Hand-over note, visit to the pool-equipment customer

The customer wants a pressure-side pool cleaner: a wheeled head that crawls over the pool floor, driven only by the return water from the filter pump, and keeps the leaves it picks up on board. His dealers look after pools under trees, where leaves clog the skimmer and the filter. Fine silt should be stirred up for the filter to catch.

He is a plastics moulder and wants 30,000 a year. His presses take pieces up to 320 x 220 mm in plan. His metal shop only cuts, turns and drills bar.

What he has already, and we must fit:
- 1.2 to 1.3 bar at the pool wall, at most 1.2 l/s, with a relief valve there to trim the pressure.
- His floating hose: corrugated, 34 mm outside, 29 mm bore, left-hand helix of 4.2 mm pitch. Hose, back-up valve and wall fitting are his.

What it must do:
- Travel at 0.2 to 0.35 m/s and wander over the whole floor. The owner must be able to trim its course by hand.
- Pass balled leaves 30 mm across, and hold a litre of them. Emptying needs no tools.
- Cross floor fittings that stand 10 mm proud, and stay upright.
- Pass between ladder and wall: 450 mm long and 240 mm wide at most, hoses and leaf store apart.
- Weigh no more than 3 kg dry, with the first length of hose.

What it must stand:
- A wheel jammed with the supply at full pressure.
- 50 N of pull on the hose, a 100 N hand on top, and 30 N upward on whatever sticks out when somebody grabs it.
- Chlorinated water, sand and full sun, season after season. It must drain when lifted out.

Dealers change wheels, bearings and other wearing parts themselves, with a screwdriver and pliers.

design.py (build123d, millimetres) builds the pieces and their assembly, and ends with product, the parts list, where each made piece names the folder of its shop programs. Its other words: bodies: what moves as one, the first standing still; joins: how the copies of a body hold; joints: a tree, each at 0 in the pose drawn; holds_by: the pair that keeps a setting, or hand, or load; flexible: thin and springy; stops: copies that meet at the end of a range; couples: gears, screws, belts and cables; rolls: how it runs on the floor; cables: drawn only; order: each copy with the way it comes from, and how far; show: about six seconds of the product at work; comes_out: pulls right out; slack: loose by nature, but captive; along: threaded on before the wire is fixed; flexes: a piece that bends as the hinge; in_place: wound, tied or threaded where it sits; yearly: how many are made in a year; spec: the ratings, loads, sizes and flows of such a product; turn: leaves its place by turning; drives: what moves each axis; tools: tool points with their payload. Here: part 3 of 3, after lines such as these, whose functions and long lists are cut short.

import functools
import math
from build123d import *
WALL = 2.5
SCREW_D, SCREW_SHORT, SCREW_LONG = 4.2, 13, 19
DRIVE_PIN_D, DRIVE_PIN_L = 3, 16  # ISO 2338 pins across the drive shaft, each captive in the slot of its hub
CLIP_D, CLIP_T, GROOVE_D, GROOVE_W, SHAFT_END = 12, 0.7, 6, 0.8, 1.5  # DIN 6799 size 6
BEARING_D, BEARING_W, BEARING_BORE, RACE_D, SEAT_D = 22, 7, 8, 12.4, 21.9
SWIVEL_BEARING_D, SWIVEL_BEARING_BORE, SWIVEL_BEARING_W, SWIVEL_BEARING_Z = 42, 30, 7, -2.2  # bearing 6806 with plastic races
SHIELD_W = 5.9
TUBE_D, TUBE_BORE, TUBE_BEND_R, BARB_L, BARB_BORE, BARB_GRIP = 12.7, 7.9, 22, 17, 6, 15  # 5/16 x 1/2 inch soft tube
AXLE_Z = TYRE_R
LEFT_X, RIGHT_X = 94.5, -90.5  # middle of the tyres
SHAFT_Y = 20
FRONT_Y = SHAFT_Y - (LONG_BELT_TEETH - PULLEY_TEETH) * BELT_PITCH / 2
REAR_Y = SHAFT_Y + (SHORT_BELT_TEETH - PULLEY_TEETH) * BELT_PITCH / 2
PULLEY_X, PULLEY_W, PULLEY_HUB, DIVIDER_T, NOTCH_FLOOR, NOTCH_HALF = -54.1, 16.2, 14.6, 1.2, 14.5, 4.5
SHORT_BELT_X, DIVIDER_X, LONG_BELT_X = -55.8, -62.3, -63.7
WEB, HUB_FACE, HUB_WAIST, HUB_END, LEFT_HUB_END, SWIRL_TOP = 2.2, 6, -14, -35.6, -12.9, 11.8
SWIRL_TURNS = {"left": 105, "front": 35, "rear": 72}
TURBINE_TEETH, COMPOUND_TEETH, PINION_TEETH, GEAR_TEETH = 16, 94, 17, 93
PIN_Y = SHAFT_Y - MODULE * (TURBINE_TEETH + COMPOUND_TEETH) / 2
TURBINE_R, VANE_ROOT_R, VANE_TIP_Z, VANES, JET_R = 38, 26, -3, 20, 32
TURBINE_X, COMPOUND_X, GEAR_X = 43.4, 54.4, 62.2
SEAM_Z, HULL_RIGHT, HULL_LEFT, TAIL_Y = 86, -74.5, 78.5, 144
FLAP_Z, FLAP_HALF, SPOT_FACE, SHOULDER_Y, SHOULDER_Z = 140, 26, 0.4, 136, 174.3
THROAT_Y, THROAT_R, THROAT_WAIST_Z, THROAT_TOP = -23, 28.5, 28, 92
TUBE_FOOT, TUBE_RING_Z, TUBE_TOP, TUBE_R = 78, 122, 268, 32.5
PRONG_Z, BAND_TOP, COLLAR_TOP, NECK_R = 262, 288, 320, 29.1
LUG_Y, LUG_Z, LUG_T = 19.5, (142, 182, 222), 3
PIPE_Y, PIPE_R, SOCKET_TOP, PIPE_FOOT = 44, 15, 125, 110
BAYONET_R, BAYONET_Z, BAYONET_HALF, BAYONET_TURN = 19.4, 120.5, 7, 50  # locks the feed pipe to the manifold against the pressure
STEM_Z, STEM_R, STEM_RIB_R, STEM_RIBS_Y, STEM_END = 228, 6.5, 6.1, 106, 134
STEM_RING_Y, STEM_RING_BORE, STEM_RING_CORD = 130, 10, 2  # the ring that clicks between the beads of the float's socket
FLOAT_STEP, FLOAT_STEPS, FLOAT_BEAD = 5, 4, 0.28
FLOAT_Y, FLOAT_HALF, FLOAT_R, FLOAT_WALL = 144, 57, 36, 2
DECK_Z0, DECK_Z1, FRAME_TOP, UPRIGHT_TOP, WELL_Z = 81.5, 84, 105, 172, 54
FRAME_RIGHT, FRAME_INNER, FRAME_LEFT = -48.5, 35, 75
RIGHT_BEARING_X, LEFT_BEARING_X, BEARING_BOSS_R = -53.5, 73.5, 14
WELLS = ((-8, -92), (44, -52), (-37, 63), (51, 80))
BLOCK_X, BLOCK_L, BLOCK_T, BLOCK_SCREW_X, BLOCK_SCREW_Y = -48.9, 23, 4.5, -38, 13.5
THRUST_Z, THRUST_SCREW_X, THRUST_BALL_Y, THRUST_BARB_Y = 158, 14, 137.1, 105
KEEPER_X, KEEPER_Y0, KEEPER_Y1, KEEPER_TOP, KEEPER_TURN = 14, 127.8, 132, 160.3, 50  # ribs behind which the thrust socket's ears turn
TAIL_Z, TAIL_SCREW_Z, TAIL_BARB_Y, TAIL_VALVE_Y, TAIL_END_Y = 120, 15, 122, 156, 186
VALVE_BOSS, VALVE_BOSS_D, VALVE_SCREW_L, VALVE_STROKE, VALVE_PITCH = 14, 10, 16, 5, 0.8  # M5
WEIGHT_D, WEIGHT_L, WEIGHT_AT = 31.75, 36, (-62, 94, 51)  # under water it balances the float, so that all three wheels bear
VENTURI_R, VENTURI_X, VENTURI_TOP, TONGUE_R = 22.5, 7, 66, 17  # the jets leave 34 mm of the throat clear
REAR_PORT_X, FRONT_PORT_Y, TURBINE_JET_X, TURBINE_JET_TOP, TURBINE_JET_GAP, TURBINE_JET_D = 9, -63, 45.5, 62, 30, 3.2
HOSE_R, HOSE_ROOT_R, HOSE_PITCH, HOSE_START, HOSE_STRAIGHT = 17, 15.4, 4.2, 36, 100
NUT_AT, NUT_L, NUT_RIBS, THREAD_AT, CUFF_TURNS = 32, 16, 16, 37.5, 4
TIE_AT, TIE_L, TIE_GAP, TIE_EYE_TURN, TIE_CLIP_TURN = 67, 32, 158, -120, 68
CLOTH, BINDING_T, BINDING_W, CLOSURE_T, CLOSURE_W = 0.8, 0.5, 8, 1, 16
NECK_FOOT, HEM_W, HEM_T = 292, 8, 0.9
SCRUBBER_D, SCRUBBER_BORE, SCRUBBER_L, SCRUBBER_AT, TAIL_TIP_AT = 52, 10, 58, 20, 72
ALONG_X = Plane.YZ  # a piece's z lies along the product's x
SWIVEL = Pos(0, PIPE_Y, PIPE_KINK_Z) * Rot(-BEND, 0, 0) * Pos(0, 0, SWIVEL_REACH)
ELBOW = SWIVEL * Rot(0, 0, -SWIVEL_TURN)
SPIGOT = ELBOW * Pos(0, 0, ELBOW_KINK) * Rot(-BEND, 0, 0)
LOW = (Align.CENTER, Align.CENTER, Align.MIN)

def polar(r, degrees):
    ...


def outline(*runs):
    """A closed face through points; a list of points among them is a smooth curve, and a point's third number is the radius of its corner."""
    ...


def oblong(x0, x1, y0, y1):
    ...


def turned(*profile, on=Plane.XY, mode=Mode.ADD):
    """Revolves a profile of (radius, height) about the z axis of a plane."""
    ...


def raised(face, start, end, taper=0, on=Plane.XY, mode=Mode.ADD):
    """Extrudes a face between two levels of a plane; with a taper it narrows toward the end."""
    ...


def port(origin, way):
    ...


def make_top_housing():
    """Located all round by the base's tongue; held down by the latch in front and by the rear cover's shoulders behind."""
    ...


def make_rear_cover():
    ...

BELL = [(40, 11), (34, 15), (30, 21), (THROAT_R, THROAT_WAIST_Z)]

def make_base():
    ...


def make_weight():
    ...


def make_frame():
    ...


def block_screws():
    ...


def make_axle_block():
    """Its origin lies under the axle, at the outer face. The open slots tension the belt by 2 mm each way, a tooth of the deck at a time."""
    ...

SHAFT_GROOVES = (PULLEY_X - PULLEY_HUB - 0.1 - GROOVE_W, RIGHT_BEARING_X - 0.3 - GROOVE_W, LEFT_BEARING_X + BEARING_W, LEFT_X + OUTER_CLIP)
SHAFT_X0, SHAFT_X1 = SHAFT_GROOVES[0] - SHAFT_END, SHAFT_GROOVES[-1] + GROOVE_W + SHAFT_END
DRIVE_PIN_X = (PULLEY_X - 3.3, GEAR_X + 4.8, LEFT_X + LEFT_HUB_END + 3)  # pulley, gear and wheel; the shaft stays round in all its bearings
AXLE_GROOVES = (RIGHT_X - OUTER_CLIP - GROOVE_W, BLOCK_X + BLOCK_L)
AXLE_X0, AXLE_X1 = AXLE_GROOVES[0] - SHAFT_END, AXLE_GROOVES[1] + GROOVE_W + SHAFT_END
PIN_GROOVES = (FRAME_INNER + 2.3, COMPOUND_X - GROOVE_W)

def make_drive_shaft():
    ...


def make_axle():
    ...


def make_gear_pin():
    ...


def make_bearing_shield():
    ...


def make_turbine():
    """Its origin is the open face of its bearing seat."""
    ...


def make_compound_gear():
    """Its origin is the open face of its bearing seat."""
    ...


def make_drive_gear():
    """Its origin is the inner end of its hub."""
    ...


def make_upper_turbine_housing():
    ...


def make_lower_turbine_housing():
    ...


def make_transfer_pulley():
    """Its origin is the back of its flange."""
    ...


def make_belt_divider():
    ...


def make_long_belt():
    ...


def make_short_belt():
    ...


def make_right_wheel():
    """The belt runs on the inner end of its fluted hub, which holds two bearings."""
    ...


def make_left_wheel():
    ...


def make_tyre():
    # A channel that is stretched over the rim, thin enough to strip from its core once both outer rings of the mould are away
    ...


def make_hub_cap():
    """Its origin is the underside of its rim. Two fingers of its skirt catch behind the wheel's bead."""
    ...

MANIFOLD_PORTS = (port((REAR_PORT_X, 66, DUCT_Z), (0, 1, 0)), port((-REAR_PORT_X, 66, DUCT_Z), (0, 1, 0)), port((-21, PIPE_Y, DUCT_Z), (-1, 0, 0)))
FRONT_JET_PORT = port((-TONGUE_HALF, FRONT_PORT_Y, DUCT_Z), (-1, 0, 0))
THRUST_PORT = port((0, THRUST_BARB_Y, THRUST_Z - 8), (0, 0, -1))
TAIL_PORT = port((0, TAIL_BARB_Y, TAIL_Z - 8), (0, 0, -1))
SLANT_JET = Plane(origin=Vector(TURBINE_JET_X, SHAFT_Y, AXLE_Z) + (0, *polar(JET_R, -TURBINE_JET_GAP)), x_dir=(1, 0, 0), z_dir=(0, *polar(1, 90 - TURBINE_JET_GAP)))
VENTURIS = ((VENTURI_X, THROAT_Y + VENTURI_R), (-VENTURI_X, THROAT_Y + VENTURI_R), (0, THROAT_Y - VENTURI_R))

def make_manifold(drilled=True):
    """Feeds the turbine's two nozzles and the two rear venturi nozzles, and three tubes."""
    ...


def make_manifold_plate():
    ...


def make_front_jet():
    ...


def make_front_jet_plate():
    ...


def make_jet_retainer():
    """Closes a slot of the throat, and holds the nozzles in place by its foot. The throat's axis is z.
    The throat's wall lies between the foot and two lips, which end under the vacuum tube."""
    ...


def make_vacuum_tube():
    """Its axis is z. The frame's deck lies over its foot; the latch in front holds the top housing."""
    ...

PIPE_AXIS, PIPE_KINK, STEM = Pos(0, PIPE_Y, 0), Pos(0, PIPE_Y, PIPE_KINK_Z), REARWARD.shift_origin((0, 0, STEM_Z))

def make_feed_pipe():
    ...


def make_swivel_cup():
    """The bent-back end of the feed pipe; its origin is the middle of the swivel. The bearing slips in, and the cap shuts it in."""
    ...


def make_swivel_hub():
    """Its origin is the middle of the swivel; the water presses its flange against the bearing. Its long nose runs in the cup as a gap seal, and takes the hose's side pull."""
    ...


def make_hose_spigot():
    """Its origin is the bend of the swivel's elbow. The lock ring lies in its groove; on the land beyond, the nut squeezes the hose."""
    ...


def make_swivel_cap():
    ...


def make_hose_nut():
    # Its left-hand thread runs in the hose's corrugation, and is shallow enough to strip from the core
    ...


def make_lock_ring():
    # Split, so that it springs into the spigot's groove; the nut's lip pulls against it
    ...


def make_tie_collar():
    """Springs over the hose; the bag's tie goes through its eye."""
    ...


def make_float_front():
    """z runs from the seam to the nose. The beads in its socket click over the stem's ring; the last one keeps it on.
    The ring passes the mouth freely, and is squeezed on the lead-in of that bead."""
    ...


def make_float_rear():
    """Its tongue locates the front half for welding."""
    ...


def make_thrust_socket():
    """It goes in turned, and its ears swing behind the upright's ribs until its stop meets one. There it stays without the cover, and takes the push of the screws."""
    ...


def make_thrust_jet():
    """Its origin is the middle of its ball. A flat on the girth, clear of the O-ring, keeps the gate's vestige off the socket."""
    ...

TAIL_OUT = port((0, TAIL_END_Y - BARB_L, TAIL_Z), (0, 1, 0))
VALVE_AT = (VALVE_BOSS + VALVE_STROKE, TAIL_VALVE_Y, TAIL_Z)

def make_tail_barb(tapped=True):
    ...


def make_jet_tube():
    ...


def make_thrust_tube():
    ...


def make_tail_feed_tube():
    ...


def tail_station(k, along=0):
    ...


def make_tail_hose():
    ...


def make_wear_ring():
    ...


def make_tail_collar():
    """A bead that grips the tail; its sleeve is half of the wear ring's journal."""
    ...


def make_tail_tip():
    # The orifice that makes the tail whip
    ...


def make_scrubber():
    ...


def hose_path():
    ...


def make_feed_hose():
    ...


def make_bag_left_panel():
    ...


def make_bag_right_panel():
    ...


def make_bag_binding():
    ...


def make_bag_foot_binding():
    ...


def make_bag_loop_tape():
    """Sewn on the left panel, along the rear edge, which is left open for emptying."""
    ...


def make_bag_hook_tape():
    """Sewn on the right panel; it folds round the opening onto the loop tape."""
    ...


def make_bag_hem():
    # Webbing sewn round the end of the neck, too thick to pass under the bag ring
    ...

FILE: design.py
COLLAR_BORES = (((0, PRONG_Z - 8), (28.9, PRONG_Z - 8), (28.55, BAND_TOP - 2.5), (NECK_R - 1.9, BAND_TOP - 1), (0, BAND_TOP - 1)),
                ((0, BAND_TOP - 1), (NECK_R - 1.9, BAND_TOP - 1), (NECK_R - 1.5, COLLAR_TOP), (0, COLLAR_TOP)))


def make_bag_collar():
    """Its two prongs catch in the vacuum tube, and let go when their buttons are pressed; the bag's neck lies on its sleeve."""
    r = TUBE_R
    with BuildPart() as part:
        turned((0, PRONG_Z - 8), (r - 2.3, PRONG_Z - 8), (r - 2, PRONG_Z - 7), (r - 1.95, TUBE_TOP - 0.04), (r - 0.4, TUBE_TOP + 0.02), (r, TUBE_TOP + 0.5), (r, BAND_TOP - 0.5), (r - 0.4, BAND_TOP - 0.05),
               (NECK_R + 1.9, BAND_TOP), (NECK_R + 1.85, BAND_TOP + 3), (NECK_R + 0.1, BAND_TOP + 3.1), (NECK_R, COLLAR_TOP), (0, COLLAR_TOP))
        for bore in COLLAR_BORES:
            turned(*bore, mode=Mode.SUBTRACT)
        with BuildPart(mode=Mode.PRIVATE) as prongs:
            turned((r - 3, PRONG_Z - 3.8), (r - 2, PRONG_Z - 3.8), (r - 1, PRONG_Z - 0.8), (r - 1, PRONG_Z - 0.25), (r - 3, PRONG_Z - 0.25))
            raised(oblong(-40, 40, -5, 5), PRONG_Z - 5, PRONG_Z, mode=Mode.INTERSECT)
        add(prongs.part)
        with BuildPart(mode=Mode.PRIVATE) as buttons:
            turned((r - 1, TUBE_TOP + 2), (r + 0.6, TUBE_TOP + 2), (r + 0.6, TUBE_TOP + 9), (r - 1, TUBE_TOP + 9))
            raised(oblong(-40, 40, -6, 6), TUBE_TOP, BAND_TOP, mode=Mode.INTERSECT)
        add(buttons.part)
        with BuildPart(mode=Mode.PRIVATE) as necks:
            turned((r + 1, TUBE_TOP + 9.5), (r - 1.6, TUBE_TOP + 11), (r - 1.6, BAND_TOP - 4), (r + 1, BAND_TOP - 2.5))
            raised(oblong(-40, 40, -6.5, 6.5), TUBE_TOP, BAND_TOP, mode=Mode.INTERSECT)
        add(necks.part, mode=Mode.SUBTRACT)
        for y in (6.7, -6.7):
            for s in (1, -1):
                raised(oblong(y - 0.8, y + 0.8, PRONG_Z - 9, BAND_TOP - 3), 36 * s, 26 * s, 1, on=ALONG_X, mode=Mode.SUBTRACT)
    return part.part


def make_bag_ring():
    """Pinches the bag's neck on the collar; the hem is caught under the step in its bore."""
    with BuildPart() as part:
        step = NECK_FOOT + HEM_W + 0.1
        turned((NECK_R + 1.95, BAND_TOP), (TUBE_R - 0.4, BAND_TOP), (TUBE_R + 0.15, BAND_TOP + 0.5), (TUBE_R - 0.2, COLLAR_TOP - 0.5), (TUBE_R - 0.7, COLLAR_TOP), (NECK_R + 0.65, COLLAR_TOP),
               (NECK_R + 0.85, step), (NECK_R + 1.83, step))
    return part.part


# ---------------------------------------------------------------- Bought parts
def make_bearing_outer():
    with BuildPart() as part:
        r = BEARING_D / 2
        turned((RACE_D / 2 + 0.1, 0.8), (9, 0.8), (9, 0), (r - 0.3, 0), (r, 0.3), (r, BEARING_W - 0.3), (r - 0.3, BEARING_W), (9, BEARING_W), (9, BEARING_W - 0.8), (RACE_D / 2 + 0.1, BEARING_W - 0.8))
    return part.part


def make_bearing_inner():
    with BuildPart() as part:
        turned((BEARING_BORE / 2, 0), (RACE_D / 2, 0), (RACE_D / 2, BEARING_W), (BEARING_BORE / 2, BEARING_W))
    return part.part


def make_swivel_outer_ring():
    r, w = SWIVEL_BEARING_D / 2, SWIVEL_BEARING_W
    with BuildPart() as part:
        turned((r - 4, 0.8), (r - 1.9, 0.8), (r - 1.9, 0), (r, 0), (r, w), (r - 1.9, w), (r - 1.9, w - 0.8), (r - 4, w - 0.8))
    return part.part


def make_swivel_inner_ring():
    r, w = SWIVEL_BEARING_BORE / 2, SWIVEL_BEARING_W
    with BuildPart() as part:
        turned((r, 0), (r + 1.9, 0), (r + 1.9, w), (r, w))
    return part.part


def make_e_clip():
    with BuildPart() as part:
        with BuildSketch():
            Circle(CLIP_D / 2)
            Circle(GROOVE_D / 2, mode=Mode.SUBTRACT)
            Rectangle(CLIP_D, 5.2, align=(Align.MIN, Align.CENTER), mode=Mode.SUBTRACT)
        extrude(amount=CLIP_T)
    return part.part


def make_drive_pin():
    with BuildPart() as part:
        Cylinder(DRIVE_PIN_D / 2, DRIVE_PIN_L, align=LOW)
        chamfer(part.edges().filter_by(GeomType.CIRCLE), 0.3)
    return part.part


def tapping_screw(length):
    r = SCREW_D / 2
    with BuildPart() as part:
        turned((0, -length), (0.4, -length), (r, 3.4 - length), (r, 0), (4, 0), [(4, 1.8), (3.5, 2.9), (2.6, 3.5)], (0, 3.5))
        for angle in (0, 90):
            raised(Rot(0, 0, angle) * oblong(-2.2, 2.2, -0.5, 0.5), 1.5, 4, mode=Mode.SUBTRACT)
    return part.part


def make_short_screw():
    return tapping_screw(SCREW_SHORT)


def make_long_screw():
    return tapping_screw(SCREW_LONG)


def make_lock_washer():
    with BuildPart() as part:
        turned((2.15, 0), (4.5, 0), (4.5, 0.5), (2.15, 0.5))
    return part.part


def make_tail_screw():
    with BuildPart() as part:
        turned((0, -VALVE_SCREW_L), (1.9, -VALVE_SCREW_L), (2.5, 0.6 - VALVE_SCREW_L), (2.5, 0), (0, 0))
        raised(outline(*(polar(4.25 - 0.25 * (k % 2), 7.5 * k) for k in range(48))), 0, 5)
        raised(outline(*(polar(2.3, 60 * k) for k in range(6))), 2.5, 5, mode=Mode.SUBTRACT)
    return part.part


def make_hose_clamp():
    with BuildPart() as part:
        with BuildSketch():
            Circle(TUBE_D / 2 + 1.3)
            add(oblong(0, TUBE_D / 2 + 3.5, -2.5, 2.5))
            Circle(TUBE_D / 2 - 0.2, mode=Mode.SUBTRACT)
        extrude(amount=5)
    return part.part


def o_ring(bore, cord):
    with BuildPart() as part:
        Torus((bore + cord) / 2, cord / 2)
    return part.part


def make_pipe_o_ring():
    return o_ring(28, 1.5)


def make_stem_o_ring():
    return o_ring(STEM_RING_BORE, STEM_RING_CORD)


def make_jet_o_ring():
    # Seals the thrust jet's ball and holds it where it is aimed
    return o_ring(12, 2)


# ---------------------------------------------------------------- Assembly
def on_axle(x, y, way=1, turn=0):
    """A place on a cross axle, with z along +x or -x."""
    return Location(Plane(origin=(x, y, AXLE_Z), x_dir=(0, way, 0), z_dir=(way, 0, 0))) * Rot(0, 0, turn)


def clamp_on(barb, lug):
    return Location(Plane(origin=barb.origin + barb.z_dir * 4, x_dir=lug, z_dir=barb.z_dir))


RIGHT_AXLES = (FRONT_Y, REAR_Y)
BEARINGS = [on_axle(RIGHT_BEARING_X, SHAFT_Y), on_axle(LEFT_BEARING_X, SHAFT_Y), on_axle(TURBINE_X, SHAFT_Y), on_axle(COMPOUND_X, PIN_Y),
            *(on_axle(RIGHT_X - z, y, -1) for y in RIGHT_AXLES for z in (HUB_END, HUB_FACE - BEARING_W))]
SWIVEL_BEARING_AT = SWIVEL * Pos(0, 0, SWIVEL_BEARING_Z)

DRIVE_PINS = [Location(port((x, SHAFT_Y - DRIVE_PIN_L / 2, AXLE_Z), (0, 1, 0))) for x in DRIVE_PIN_X]
CLIPS = [on_axle(x + 0.05, y, 1, -90) for y, grooves in ((SHAFT_Y, SHAFT_GROOVES), (PIN_Y, PIN_GROOVES), (FRONT_Y, AXLE_GROOVES), (REAR_Y, AXLE_GROOVES)) for x in grooves]
WHEELS = [on_axle(LEFT_X, SHAFT_Y), on_axle(RIGHT_X, FRONT_Y, -1, SWIRL_TURNS["front"]), on_axle(RIGHT_X, REAR_Y, -1, SWIRL_TURNS["rear"])]
SHORT_SCREWS = [*(Pos(x, y, WELL_Z + WALL) for x, y in WELLS), *(Location(port((-LUG_T, LUG_Y, z), (-1, 0, 0))) for z in LUG_Z),
                *(Location(port((0, TAIL_Y, TAIL_Z + s * TAIL_SCREW_Z), (0, 1, 0))) for s in (1, -1)), *(Location(port((s * THRUST_SCREW_X, TAIL_Y + WALL - SPOT_FACE, THRUST_Z), (0, 1, 0))) for s in (1, -1))]
CLAMPS = [*(clamp_on(barb, (0, 0, 1)) for barb in (*MANIFOLD_PORTS, FRONT_JET_PORT, TAIL_OUT)), *(clamp_on(barb, (-1, 0, 0)) for barb in (TAIL_PORT, THRUST_PORT))]
TUBE_AXIS = Pos(0, THROAT_Y, 0)
TIE_EYE = SPIGOT * Pos(*polar(HOSE_R + 6, TIE_EYE_TURN), TIE_AT + 1.5)

if __name__ == "__main__":
    outer, inner, clip, tyre, cap, shield = make_bearing_outer(), make_bearing_inner(), make_e_clip(), make_tyre(), make_hub_cap(), make_bearing_shield()
    wheel, block, axle, retainer, drive_pin = make_right_wheel(), make_axle_block(), make_axle(), make_jet_retainer(), make_drive_pin()
    short_screw, long_screw, washer, clamp, ring, bead = make_short_screw(), make_long_screw(), make_lock_washer(), make_hose_clamp(), make_wear_ring(), make_tail_collar()
    assembly = Compound(children=[
        make_base(),  # Base-1
        Location(ALONG_X.shift_origin((0, *WEIGHT_AT[1:])).offset(WEIGHT_AT[0])) * make_weight(),  # Weight-1
        make_frame(),  # Frame-1
        make_top_housing(),  # Top housing-1
        make_rear_cover(),  # Rear cover-1
        make_manifold(),  # Manifold-1
        make_manifold_plate(),  # Manifold plate-1
        make_front_jet(),  # Front jet-1
        make_front_jet_plate(),  # Front jet plate-1
        *[TUBE_AXIS * Rot(0, 0, a) * retainer for a in (0, 180)],  # Jet retainer
        make_jet_tube(),  # Jet tube-1
        make_thrust_tube(),  # Thrust tube-1
        make_tail_feed_tube(),  # Tail feed tube-1
        *[place * clamp for place in CLAMPS],  # Hose clamp
        TUBE_AXIS * make_vacuum_tube(),  # Vacuum tube-1
        make_feed_pipe(),  # Feed pipe-1
        Pos(0, PIPE_Y, PIPE_FOOT + 5.9) * make_pipe_o_ring(),  # Pipe O-ring-1
        Location(STEM.offset(STEM_RING_Y)) * make_stem_o_ring(),  # Stem O-ring-1
        SWIVEL * make_swivel_cup(),  # Swivel cup-1
        ELBOW * make_swivel_hub(),  # Swivel hub-1
        SPIGOT * make_hose_spigot(),  # Hose spigot-1
        SWIVEL_BEARING_AT * make_swivel_outer_ring(),  # Swivel outer ring-1
        SWIVEL_BEARING_AT * make_swivel_inner_ring(),  # Swivel inner ring-1
        SWIVEL * make_swivel_cap(),  # Swivel cap-1
        SPIGOT * Pos(0, 0, NUT_AT) * make_hose_nut(),  # Hose nut-1
        SPIGOT * Pos(0, 0, NUT_AT + 2) * make_lock_ring(),  # Lock ring-1
        make_feed_hose(),  # Feed hose-1
        SPIGOT * Pos(0, 0, TIE_AT) * make_tie_collar(),  # Tie collar-1
        Location(port((0, FLOAT_Y, STEM_Z), (0, -1, 0))) * make_float_front(),  # Float front-1
        Location(port((0, FLOAT_Y, STEM_Z), (0, 1, 0))) * make_float_rear(),  # Float rear-1
        make_thrust_socket(),  # Thrust socket-1
        Location(port((0, THRUST_BALL_Y - 5, THRUST_Z), (0, 1, 0))) * make_jet_o_ring(),  # Jet O-ring-1
        Location(port((0, THRUST_BALL_Y, THRUST_Z), (0, 1, 0))) * make_thrust_jet(),  # Thrust jet-1
        make_tail_barb(),  # Tail barb-1
        Location(port(VALVE_AT, (1, 0, 0))) * make_tail_screw(),  # Tail screw-1
        make_tail_hose(),  # Tail hose-1
        *[tail_station(k) * ring for k in range(7)],  # Wear ring
        *[tail_station(k) * Rot(a, 0, 0) * bead for k in range(7) for a in (180, 0)],  # Tail collar
        tail_station(6, TAIL_TIP_AT) * make_tail_tip(),  # Tail tip-1
        tail_station(6, SCRUBBER_AT) * make_scrubber(),  # Scrubber-1
        Pos(0, SHAFT_Y, AXLE_Z) * make_lower_turbine_housing(),  # Lower turbine housing-1
        Pos(0, SHAFT_Y, AXLE_Z) * make_upper_turbine_housing(),  # Upper turbine housing-1
        on_axle(TURBINE_X, SHAFT_Y) * make_turbine(),  # Turbine-1
        on_axle(COMPOUND_X, PIN_Y) * make_compound_gear(),  # Compound gear-1
        on_axle(GEAR_X, SHAFT_Y) * make_drive_gear(),  # Drive gear-1
        on_axle(FRAME_INNER, PIN_Y) * make_gear_pin(),  # Gear pin-1
        on_axle(SHAFT_X0, SHAFT_Y) * make_drive_shaft(),  # Drive shaft-1
        *[place * drive_pin for place in DRIVE_PINS],  # Drive pin
        on_axle(PULLEY_X, SHAFT_Y, -1) * make_transfer_pulley(),  # Transfer pulley-1
        on_axle(DIVIDER_X, SHAFT_Y, -1) * make_belt_divider(),  # Belt divider-1
        on_axle(LONG_BELT_X, SHAFT_Y, -1) * make_long_belt(),  # Long belt-1
        on_axle(SHORT_BELT_X, REAR_Y, -1) * make_short_belt(),  # Short belt-1
        *[Pos(BLOCK_X, y, DECK_Z1) * block for y in RIGHT_AXLES],  # Axle block
        *[on_axle(AXLE_X0, y) * axle for y in RIGHT_AXLES],  # Axle
        *[place * shield for place in (on_axle(TURBINE_X - SHIELD_W - 0.05, SHAFT_Y), *(on_axle(BLOCK_X - 0.05, y, -1) for y in RIGHT_AXLES))],  # Bearing shield
        *[place * outer for place in BEARINGS],  # Bearing outer ring
        *[place * inner for place in BEARINGS],  # Bearing inner ring
        *[place * clip for place in CLIPS],  # E-clip
        WHEELS[0] * make_left_wheel(),  # Left wheel-1
        *[place * wheel for place in WHEELS[1:]],  # Right wheel
        *[place * tyre for place in WHEELS],  # Tyre
        *[place * Pos(0, 0, SWIRL_TOP) * cap for place in WHEELS],  # Hub cap
        *[place * short_screw for place in SHORT_SCREWS],  # Short screw
        *[Pos(*at, DECK_Z1 + BLOCK_T) * washer for at in block_screws()],  # Lock washer
        *[Pos(*at, DECK_Z1 + BLOCK_T + 0.5) * long_screw for at in block_screws()],  # Long screw
        TUBE_AXIS * make_bag_collar(),  # Bag collar-1
        TUBE_AXIS * make_bag_ring(),  # Bag ring-1
        make_bag_left_panel(),  # Bag left panel-1
        make_bag_right_panel(),  # Bag right panel-1
        make_bag_binding(),  # Bag binding-1
        make_bag_foot_binding(),  # Bag foot binding-1
        make_bag_loop_tape(),  # Bag loop tape-1
        make_bag_hook_tape(),  # Bag hook tape-1
        TUBE_AXIS * make_bag_hem(),  # Bag hem-1
    ])


def made(name, material, finish, **more):
    return {name: {"folder": name.lower().replace(" ", "_").replace("-", "_"), "material": material, "finish": finish, **more}}


def copies(name, *numbers):
    return [f"{name}-{n}" for n in numbers]


def put(names, way, travel, **more):
    return {"put": [names] if isinstance(names, str) else names, "from": list(way), "travel": travel, **more}


GLOSS, BLACK, GREY, STEEL = "#0b0b0c plastic", "#161617 plastic", "#d8d8d4 plastic", "stainless steel"
BEARING = "ball bearing 608, 8 x 22 x 7, acetal races, stainless balls"
SWIVEL_BEARING = "ball bearing 6806, 30 x 42 x 7, acetal races, glass balls"
SOFT_TUBE = {"material": "TPE", "flexible": True, "tube": TUBE_D}
TAPE = {"material": "fabric", "finish": "#0e0e0e fabric"}
UP, DOWN, LEFT, RIGHT, BACK, FRONT = (0, 0, 1), (0, 0, -1), (1, 0, 0), (-1, 0, 0), (0, 1, 0), (0, -1, 0)
SWIVEL_WAY, SPIGOT_WAY, TAIL_WAY = Plane(SWIVEL).z_dir, Plane(SPIGOT).z_dir, Plane(tail_station(6)).z_dir
VALVE_TURN = 360 * VALVE_STROKE / VALVE_PITCH
GEAR_RATIO = COMPOUND_TEETH * GEAR_TEETH / (TURBINE_TEETH * PINION_TEETH)
MOUTHS = [(TURBINE_JET_X, SHAFT_Y + JET_R, 60), SLANT_JET.offset(-28).origin, *((*at, VENTURI_TOP - 2) for at in VENTURIS), (0, THRUST_BALL_Y + 30, THRUST_Z), tail_station(6, TAIL_TIP_AT - 4).position]
SUPPLY_BAR, GEAR_YIELD, WHEEL_RPM = 1.3, 0.8, 30  # the relief valve at the wall limits the supply, and is set so that the wheels turn at 28 to 32 rpm
JET_YIELD = 0.6  # the share of a free jet's force that the flooded vanes take up
JET_FORCE = JET_YIELD * 2 * SUPPLY_BAR / 10 * math.pi * TURBINE_JET_D ** 2 / 4  # N from each of the turbine's two nozzles
STALL_TORQUE = round(2 * JET_FORCE * JET_R / 1000 * GEAR_RATIO * GEAR_YIELD, 1)  # N m at the drive shaft; at its best power the turbine gives half
CLIP_SLIDE = 8.6  # how far off its axis an E-clip passes the end of a shaft

product = {
    "name": "Three-wheeled pressure-side pool cleaner",
    "yearly": 30000,
    "pieces": {
        **made("Base", "ASA", GLOSS), **made("Top housing", "ASA", GLOSS), **made("Rear cover", "ASA", GLOSS), **made("Frame", "ABS", BLACK),
        **made("Weight", "stainless steel 316", STEEL), **made("Vacuum tube", "ASA", BLACK), **made("Feed pipe", "ASA", GLOSS),
        **made("Swivel cup", "ASA", GLOSS), **made("Swivel hub", "ASA", GLOSS), **made("Hose spigot", "ASA", GLOSS),
        **made("Swivel cap", "ASA", GLOSS), **made("Hose nut", "acetal (POM)", GLOSS), **made("Lock ring", "acetal (POM)", BLACK),
        **made("Tie collar", "PP", BLACK), **made("Float front", "PP", BLACK), **made("Float rear", "PP", BLACK),
        **made("Manifold", "ABS", GREY), **made("Manifold plate", "ABS", GREY), **made("Front jet", "ABS", GREY), **made("Front jet plate", "ABS", GREY), **made("Jet retainer", "ABS", BLACK),
        **made("Thrust socket", "ABS", GREY), **made("Thrust jet", "acetal (POM)", BLACK), **made("Tail barb", "ASA", BLACK),
        **made("Wear ring", "TPU", "#1c1c1d rubber"), **made("Tail collar", "PP", GLOSS), **made("Tail tip", "acetal (POM)", BLACK), **made("Scrubber", "foam", "#232324 foam"),
        **made("Lower turbine housing", "ABS", GREY), **made("Upper turbine housing", "ABS", GREY), **made("Turbine", "acetal (POM)", BLACK),
        **made("Compound gear", "acetal (POM)", BLACK), **made("Drive gear", "acetal (POM)", BLACK), **made("Transfer pulley", "acetal (POM)", GREY), **made("Belt divider", "acetal (POM)", GREY),
        **made("Drive shaft", "stainless steel 316", STEEL), **made("Gear pin", "stainless steel 316", STEEL), **made("Axle", "stainless steel 316", STEEL),
        **made("Axle block", "ABS", GREY), **made("Bearing shield", "acetal (POM)", GREY),
        **made("Left wheel", "acetal (POM)", GLOSS), **made("Right wheel", "acetal (POM)", GLOSS), **made("Tyre", "TPU", "#2b2b2c rubber"), **made("Hub cap", "acetal (POM)", GLOSS),
        **made("Bag collar", "PP", BLACK), **made("Bag ring", "PP", BLACK),
        **made("Bag left panel", "fabric", "#141414 fabric"), **made("Bag right panel", "fabric", "#141414 fabric"),
        "Bag binding": {"bought": "polyester binding tape 20 mm, 450 mm", "grams": 3, **TAPE},
        "Bag foot binding": {"bought": "polyester binding tape 20 mm, 85 mm", "grams": 0.6, **TAPE},
        "Bag loop tape": {"bought": "sew-on polyester loop tape 16 mm, 235 mm", "grams": 1.5, **TAPE},
        "Bag hook tape": {"bought": "sew-on polyester hook tape 38 mm, 235 mm", "grams": 3.5, **TAPE},
        "Bag hem": {"bought": "polyester webbing 8 mm, 200 mm", "grams": 1, **TAPE},
        "Feed hose": {"bought": "corrugated pool hose 29 x 34, left-hand helix, cut to length", "material": "LDPE", "finish": GLOSS, "flexible": True, "grams": 45},
        "Tail hose": {"bought": "soft vinyl tube 3/8 x 1/2 in, black, 910 mm", "finish": GLOSS, **SOFT_TUBE},
        "Jet tube": {"bought": "soft vinyl tube 5/16 x 1/2 in, 175 mm", "finish": GREY, **SOFT_TUBE},
        "Thrust tube": {"bought": "soft vinyl tube 5/16 x 1/2 in, 140 mm", "finish": GREY, **SOFT_TUBE},
        "Tail feed tube": {"bought": "soft vinyl tube 5/16 x 1/2 in, 115 mm", "finish": GREY, **SOFT_TUBE},
        "Hose clamp": {"bought": "nylon ratchet hose clamp 1/2 in", "material": "PA6", "finish": BLACK, "flexible": True, "grams": 0.5},
        "Long belt": {"bought": "timing belt 130XL025, polyurethane", "material": "TPU", "finish": "#1d2a38 rubber", "flexible": True, "grams": 5},
        "Short belt": {"bought": "timing belt 100XL025, polyurethane", "material": "TPU", "finish": "#1d2a38 rubber", "flexible": True, "grams": 4},
        "Bearing outer ring": {"bought": BEARING, "material": "acetal (POM)", "finish": BLACK, "grams": 3.5},
        "Bearing inner ring": {"bought": BEARING, "material": "acetal (POM)", "finish": BLACK, "grams": 1},
        "Swivel outer ring": {"bought": SWIVEL_BEARING, "material": "acetal (POM)", "finish": BLACK, "grams": 5},
        "Swivel inner ring": {"bought": SWIVEL_BEARING, "material": "acetal (POM)", "finish": BLACK, "grams": 2},
        "Tail screw": {"bought": "knurled socket cap screw M5 x 16, stainless, with nylon locking patch", "material": "stainless steel 316", "finish": STEEL, "grams": 4,
                       "threads": [{"male": True, "d": 5, "pitch": VALVE_PITCH, "from": [0, 0, 0], "to": [0, 0, -VALVE_SCREW_L]}]},
        "Pipe O-ring": {"bought": "ORING 28x1.5", "material": "rubber EPDM"},
        "Stem O-ring": {"bought": "ORING 10x2", "material": "rubber EPDM"},
        "Jet O-ring": {"bought": "ORING 12x2", "material": "rubber EPDM"},
        "E-clip": {"bought": "DIN6799 6", "material": "stainless spring steel 301", "finish": STEEL},
        "Drive pin": {"bought": "ISO2338 3x16", "material": "stainless steel 316", "finish": STEEL},
        "Short screw": {"bought": "TAPPING 4.2x13", "material": "stainless steel 316", "finish": STEEL},
        "Long screw": {"bought": "TAPPING 4.2x19", "material": "stainless steel 316", "finish": STEEL},
        "Lock washer": {"bought": "DIN137 M4", "material": "stainless spring steel 301", "finish": STEEL},
    },
    "bodies": {
        "chassis": ["Frame-1"],
        "drive shaft": ["Drive shaft-1", *copies("Drive pin", 1, 2, 3), "Drive gear-1", "Transfer pulley-1", "Belt divider-1", "Left wheel-1", "Tyre-1", "Hub cap-1", *copies("E-clip", 1, 2, 3, 4), *copies("Bearing inner ring", 1, 2, 3)],
        "turbine": ["Turbine-1", "Bearing outer ring-3"],
        "compound gear": ["Compound gear-1", "Bearing outer ring-4"],
        "front wheel": ["Right wheel-1", "Tyre-2", "Hub cap-2", *copies("Bearing outer ring", 5, 6)],
        "rear wheel": ["Right wheel-2", "Tyre-3", "Hub cap-3", *copies("Bearing outer ring", 7, 8)],
        "swivel": ["Swivel hub-1", "Hose spigot-1", "Swivel inner ring-1", "Hose nut-1", "Lock ring-1", "Feed hose-1", "Tie collar-1"],
        "float": ["Float front-1", "Float rear-1"],
        "thrust jet": ["Thrust jet-1"],
        "tail screw": ["Tail screw-1"],
        "tail": ["Tail hose-1", "Hose clamp-5", *copies("Wear ring", *range(1, 8)), *copies("Tail collar", *range(1, 15)), "Tail tip-1", "Scrubber-1"],
    },
    "joins": [
        ["Manifold-1", "Manifold plate-1", "weld"], ["Front jet-1", "Front jet plate-1", "weld"], ["Float front-1", "Float rear-1", "weld"],
        ["Swivel cup-1", "Feed pipe-1", "weld"], ["Swivel cap-1", "Swivel cup-1", "weld"], ["Hose spigot-1", "Swivel hub-1", "weld"],
        ["Swivel inner ring-1", "Swivel hub-1", "press"], ["Drive pin-2", "Drive shaft-1", "press"],
        ["Top housing-1", "Vacuum tube-1", "snap"], ["Upper turbine housing-1", "Frame-1", "snap"],
        *([f"Bearing outer ring-{n}", seat, "press"] for n, seat in enumerate(("Frame-1", "Frame-1", "Turbine-1", "Compound gear-1", "Right wheel-1", "Right wheel-1", "Right wheel-2", "Right wheel-2"), 1)),
        *([f"Axle-{n}", f"Axle block-{n}", "press"] for n in (1, 2)), ["Belt divider-1", "Transfer pulley-1", "snap"],
        *([f"{part}-{n}", wheel, "snap"] for n, wheel in enumerate(("Left wheel-1", "Right wheel-1", "Right wheel-2"), 1) for part in ("Tyre", "Hub cap")),  # the tyres are stretched on
        *(pair for n, (tube, barb) in enumerate((("Tail feed tube-1", "Manifold-1"), ("Thrust tube-1", "Manifold-1"), ("Jet tube-1", "Manifold-1"), ("Jet tube-1", "Front jet-1"), ("Tail hose-1", "Tail barb-1"),
                                                 ("Tail feed tube-1", "Tail barb-1"), ("Thrust tube-1", "Thrust socket-1")), 1) for pair in ([tube, barb, "press"], [f"Hose clamp-{n}", tube, "clamp"])),
        *([f"Tail collar-{n}", "Tail hose-1", "press"] for n in range(1, 15)), ["Tail tip-1", "Tail hose-1", "press"], ["Scrubber-1", "Tail hose-1", "press"],
        ["Feed hose-1", "Hose spigot-1", "press"], ["Lock ring-1", "Hose spigot-1", "snap"], ["Tie collar-1", "Feed hose-1", "snap"],
        ["Feed hose-1", "Hose nut-1", "snap"],  # the nut is screwed onto the hose's helix and draws the hose up to the lock ring
        ["Bag collar-1", "Vacuum tube-1", "snap"], ["Bag ring-1", "Bag collar-1", "weld"],
        *([f"Bag {side} panel-1", other, how] for side in ("left", "right") for other, how in (("Bag binding-1", "sew"), ("Bag foot binding-1", "sew"), ("Bag hem-1", "sew"), ("Bag ring-1", "clamp"))),
        ["Bag left panel-1", "Bag loop tape-1", "sew"], ["Bag right panel-1", "Bag hook tape-1", "sew"],
    ],
    "joints": [
        {"name": "drive", "type": "hinge", "on": "chassis", "moves": "drive shaft", "at": [LEFT_BEARING_X + BEARING_W / 2, SHAFT_Y, AXLE_Z], "axis": LEFT},
        {"name": "compound gear", "type": "hinge", "on": "chassis", "moves": "compound gear", "at": [COMPOUND_X + BEARING_W / 2, PIN_Y, AXLE_Z], "axis": LEFT},
        {"name": "turbine", "type": "hinge", "on": "chassis", "moves": "turbine", "at": [TURBINE_X + BEARING_W / 2, SHAFT_Y, AXLE_Z], "axis": LEFT},
        {"name": "front wheel", "type": "hinge", "on": "chassis", "moves": "front wheel", "at": [RIGHT_X - HUB_FACE + BEARING_W / 2, FRONT_Y, AXLE_Z], "axis": LEFT},
        {"name": "rear wheel", "type": "hinge", "on": "chassis", "moves": "rear wheel", "at": [RIGHT_X - HUB_FACE + BEARING_W / 2, REAR_Y, AXLE_Z], "axis": LEFT},
        {"name": "swivel", "type": "hinge", "on": "chassis", "moves": "swivel", "at": SWIVEL.position, "axis": SWIVEL_WAY, "slack": True},
        {"name": "float", "type": "slide", "on": "chassis", "moves": "float", "at": [0, STEM_END, STEM_Z], "axis": BACK, "range": [0, FLOAT_STEP * FLOAT_STEPS], "comes_out": True, "holds_by": ["Stem O-ring-1", "Float front-1"]},
        {"name": "thrust jet", "type": "ball", "on": "chassis", "moves": "thrust jet", "at": [0, THRUST_BALL_Y, THRUST_Z], "axis": BACK, "range": [-12, 12], "holds_by": ["Jet O-ring-1", "Thrust jet-1"]},
        {"name": "tail screw", "type": "screw", "on": "chassis", "moves": "tail screw", "at": VALVE_AT, "axis": RIGHT, "pitch": VALVE_PITCH, "range": [0, VALVE_TURN]},
        {"name": "tail", "type": "hinge", "on": "chassis", "moves": "tail", "at": [0, TAIL_END_Y - BARB_L / 2, TAIL_Z], "axis": UP, "range": [-10, 90], "flexes": "Tail hose-1", "holds_by": "load"},
    ],
    "stops": [{"joint": "tail screw", "at": VALVE_TURN, "between": ["Tail screw-1", "Tail barb-1"]}],
    "couples": [
        {"follows": "compound gear", "drive": "drive", "ratio": -GEAR_TEETH / PINION_TEETH, "between": ["Compound gear-1", "Drive gear-1"]},
        {"follows": "turbine", "drive": "compound gear", "ratio": -COMPOUND_TEETH / TURBINE_TEETH, "between": ["Turbine-1", "Compound gear-1"]},
        {"follows": "front wheel", "drive": "drive", "between": ["Right wheel-1", "Transfer pulley-1"], "belt": "Long belt-1"},
        {"follows": "rear wheel", "drive": "drive", "between": ["Right wheel-2", "Transfer pulley-1"], "belt": "Short belt-1"},
    ],
    "drives": [{"joint": "drive", "by": ["Lower turbine housing-1", "Turbine-1"], "rated": STALL_TORQUE / 2, "peak": STALL_TORQUE, "speed": WHEEL_RPM * 6}],
    "tools": [{"on": "Bag collar-1", "at": [0, 20, 450], "payload_kg": 1}],
    "cables": [{"d": 4, "finish": "#0e0e0e fabric", "through": [["chassis", (CLOTH + 2 * CLOSURE_T, 94, 376), (1, 0, -0.5)], ["swivel", TIE_EYE.position, -SPIGOT_WAY]]}],  # the bag's tie
    "rolls": {"along": FRONT, "wheels": [["drive", "Tyre-1"], ["front wheel", "Tyre-2"], ["rear wheel", "Tyre-3"]], "driven_by": "drive"},
    "order": [
        put("Base-1", UP, 10),
        put("Weight-1", UP, 80),
        {"group": "water", "steps": [
            put("Manifold plate-1", UP, 10), put("Manifold-1", UP, 20),
            {"group": "front jet", "steps": [put("Front jet plate-1", UP, 10), put("Front jet-1", UP, 20)]},
            put("Jet tube-1", RIGHT, 25), put("@front jet", LEFT, 25),
            put(["Thrust tube-1", "Tail feed tube-1"], BACK, 25),
            {"put": copies("Hose clamp", 1, 2, 3, 4), "in_place": "opened"}]},
        put("@water", UP, 130),
        put(copies("Jet retainer", 1, 2), UP, 70),
        {"group": "frame", "steps": [
            put("Frame-1", UP, 10), put("Vacuum tube-1", DOWN, 220), put(["Bearing outer ring-1", "Bearing inner ring-1"], RIGHT, 20),
            put("Lower turbine housing-1", UP, 70),
            {"group": "compound", "steps": [put("Compound gear-1", UP, 10), put(["Bearing outer ring-4", "Bearing inner ring-4"], RIGHT, 20)]},
            {"group": "turbine", "steps": [put("Turbine-1", UP, 10), put(["Bearing outer ring-3", "Bearing inner ring-3"], RIGHT, 20), put("Bearing shield-1", RIGHT, 20)]},
            # Each wheel is laid on its saddle in the lower housing, where the chamfer of the pin or the shaft picks it up
            put("Drive gear-1", UP, 90), put("@turbine", UP, 90), {"put": ["@compound"], "path": [[0, -2.2, 0.5], [0, 0, 90]]},
            put("Gear pin-1", LEFT, 50), put(copies("E-clip", 5, 6), UP, 60),
            {"group": "shaft", "steps": [put("Drive shaft-1", UP, 10), put("Drive pin-2", BACK, 20)]},
            put("@shaft", LEFT, 170), put(["Bearing outer ring-2", "Bearing inner ring-2"], LEFT, 40), put(copies("E-clip", 2, 3), UP, 40), put(copies("Drive pin", 1, 3), BACK, 20),
            {"group": "pulley", "steps": [put("Transfer pulley-1", UP, 10), put("Belt divider-1", RIGHT, 20)]},
            put("@pulley", RIGHT, 25), put("E-clip-1", UP, 30),
            put("Upper turbine housing-1", UP, 60),
            *({"group": f"axle {n}", "steps": [put(f"Axle block-{n}", UP, 10), put(f"Axle-{n}", RIGHT, 30), put(f"E-clip-{6 + 2 * n}", UP, 20), put(f"Bearing shield-{n + 1}", RIGHT, 60)]} for n in (1, 2)),
            put("@axle 1", UP, 40), put("@axle 2", UP, 40), *(put(f"{name}-{n}", UP, 30) for n in (1, 2, 3, 4) for name in ("Lock washer", "Long screw")),
            {"group": "left wheel", "steps": [put("Left wheel-1", UP, 10), put("Tyre-1", LEFT, 40)]},
            put("@left wheel", LEFT, 40),
            {"put": ["Short belt-1", "Long belt-1"], "in_place": "threaded"},
            *({"group": f"right wheel {n}", "steps": [put(f"Right wheel-{n}", UP, 10), put(f"Tyre-{n + 1}", RIGHT, 40), put([f"Bearing outer ring-{3 + 2 * n}", f"Bearing inner ring-{3 + 2 * n}"], LEFT, 20),
                                                      put([f"Bearing outer ring-{4 + 2 * n}", f"Bearing inner ring-{4 + 2 * n}"], RIGHT, 20)]} for n in (1, 2)),
            put("@right wheel 1", RIGHT, 60), put("@right wheel 2", RIGHT, 60),
            {"put": ["E-clip-4"], "path": [[0, 0, CLIP_SLIDE], [20, 0, 0]]}, {"put": copies("E-clip", 7, 9), "path": [[0, 0, CLIP_SLIDE], [-20, 0, 0]]},
            put("Hub cap-1", LEFT, 20), put(copies("Hub cap", 2, 3), RIGHT, 20)]},
        put("@frame", UP, 160),
        put(copies("Short screw", 1, 2, 3, 4), UP, 60),
        # Each barb is pushed into its tube and clamped in the open bay ahead of the upright; the tube bends along as the barb goes to its place
        {"put": ["Tail barb-1"], "path": [[0, -48, 0], [0, 0, 90]]}, {"put": ["Hose clamp-6"], "in_place": "opened"}, put(copies("Short screw", 8, 9), BACK, 20), put("Tail screw-1", LEFT, 20),
        {"group": "thrust", "steps": [put("Thrust socket-1", UP, 10), put("Jet O-ring-1", BACK, 20), put("Thrust jet-1", BACK, 20)]},
        {"put": ["@thrust"], "turn": {"at": [0, THRUST_BALL_Y, THRUST_Z], "axis": FRONT, "angle": KEEPER_TURN}, "path": [[0, -48, 0], [0, 0, 60]]}, {"put": ["Hose clamp-7"], "in_place": "opened"},
        {"group": "pipe", "steps": [put("Feed pipe-1", UP, 10), put("Swivel cup-1", SWIVEL_WAY, 20), put("Pipe O-ring-1", DOWN, 20), put("Stem O-ring-1", BACK, 20)]},
        put("@pipe", UP, 170, turn={"at": [0, PIPE_Y, SOCKET_TOP], "axis": UP, "angle": BAYONET_TURN}), put(copies("Short screw", 5, 6, 7), RIGHT, 20),
        put("Top housing-1", UP, 220), {"put": ["Rear cover-1"], "path": [[0, 4, 2], [0, 130, 0]]}, put(copies("Short screw", 10, 11), BACK, 20),
        {"group": "float", "steps": [put("Float front-1", UP, 10), put("Float rear-1", BACK, 20)]},
        put("@float", BACK, 70),
        {"group": "swivel", "steps": [put("Swivel hub-1", UP, 10), put(["Swivel outer ring-1", "Swivel inner ring-1"], SWIVEL_WAY, 35)]}, put("@swivel", SWIVEL_WAY, 40),
        put("Swivel cap-1", SWIVEL_WAY, 25), put("Hose spigot-1", SPIGOT_WAY, 20),
        put("Hose nut-1", SPIGOT_WAY, 40), put("Lock ring-1", SPIGOT_WAY, 40), put("Feed hose-1", SPIGOT_WAY, 40),
        put("Tie collar-1", Plane(SPIGOT * Rot(0, 0, TIE_GAP + 180)).x_dir, 50),
        {"group": "tail", "steps": [
            put("Tail hose-1", UP, 10),
            *({"put": [name], "along": "Tail hose-1"} for k in range(7) for name in (f"Tail collar-{2 * k + 1}", f"Wear ring-{k + 1}", f"Tail collar-{2 * k + 2}")),
            put("Tail tip-1", TAIL_WAY, 20), put("Scrubber-1", TAIL_WAY, 70)]},
        put("@tail", BACK, 20), {"put": ["Hose clamp-5"], "in_place": "opened"},
        {"group": "bag", "steps": [
            put("Bag left panel-1", UP, 10), put("Bag right panel-1", RIGHT, 30), put("Bag binding-1", (0, -1, 1), 30), put("Bag foot binding-1", (0, 1, -1), 20),
            put("Bag loop tape-1", LEFT, 20), put("Bag hook tape-1", BACK, 30), put("Bag ring-1", DOWN, 50), put("Bag hem-1", DOWN, 20), put("Bag collar-1", DOWN, 50)]},
        put("@bag", UP, 30),
    ],
    "show": [{"move": {"drive": 360, "swivel": -12, "tail": 15}, "seconds": 2, "steady": True}, {"move": {"drive": 720, "swivel": 8, "tail": -8, "thrust jet.tilt": 10}, "seconds": 2, "steady": True},
             {"move": {"drive": 1080, "swivel": 0, "tail": 0, "thrust jet.tilt": -10}, "seconds": 2, "steady": True}],
    "spec": {"grams": 2550,
             "flows": [*({"of": "water", "bar": 1.25, "in": hose_path() @ 0.97, "out": mouth, "bore": 2 if k < 2 else 3} for k, mouth in enumerate(MOUTHS)),
                       {"of": "water", "bar": 0.03, "in": [0, THROAT_Y, BELL[1][1] + 3], "out": [0, THROAT_Y, COLLAR_TOP], "bore": 32}],  # what the venturi jets draw into the bag
             "loads": [{"in": "Manifold-1", "bar": SUPPLY_BAR}, {"joint": "drive", "newton_metres": STALL_TORQUE}, {"on": "Top housing-1", "newtons": 100, "way": [0, 0, -1], "at": [0, 20, 244]},
                       {"on": "Hose spigot-1", "newtons": 50, "way": SPIGOT_WAY}, {"on": "Float front-1", "newtons": 30, "way": UP}]},
}
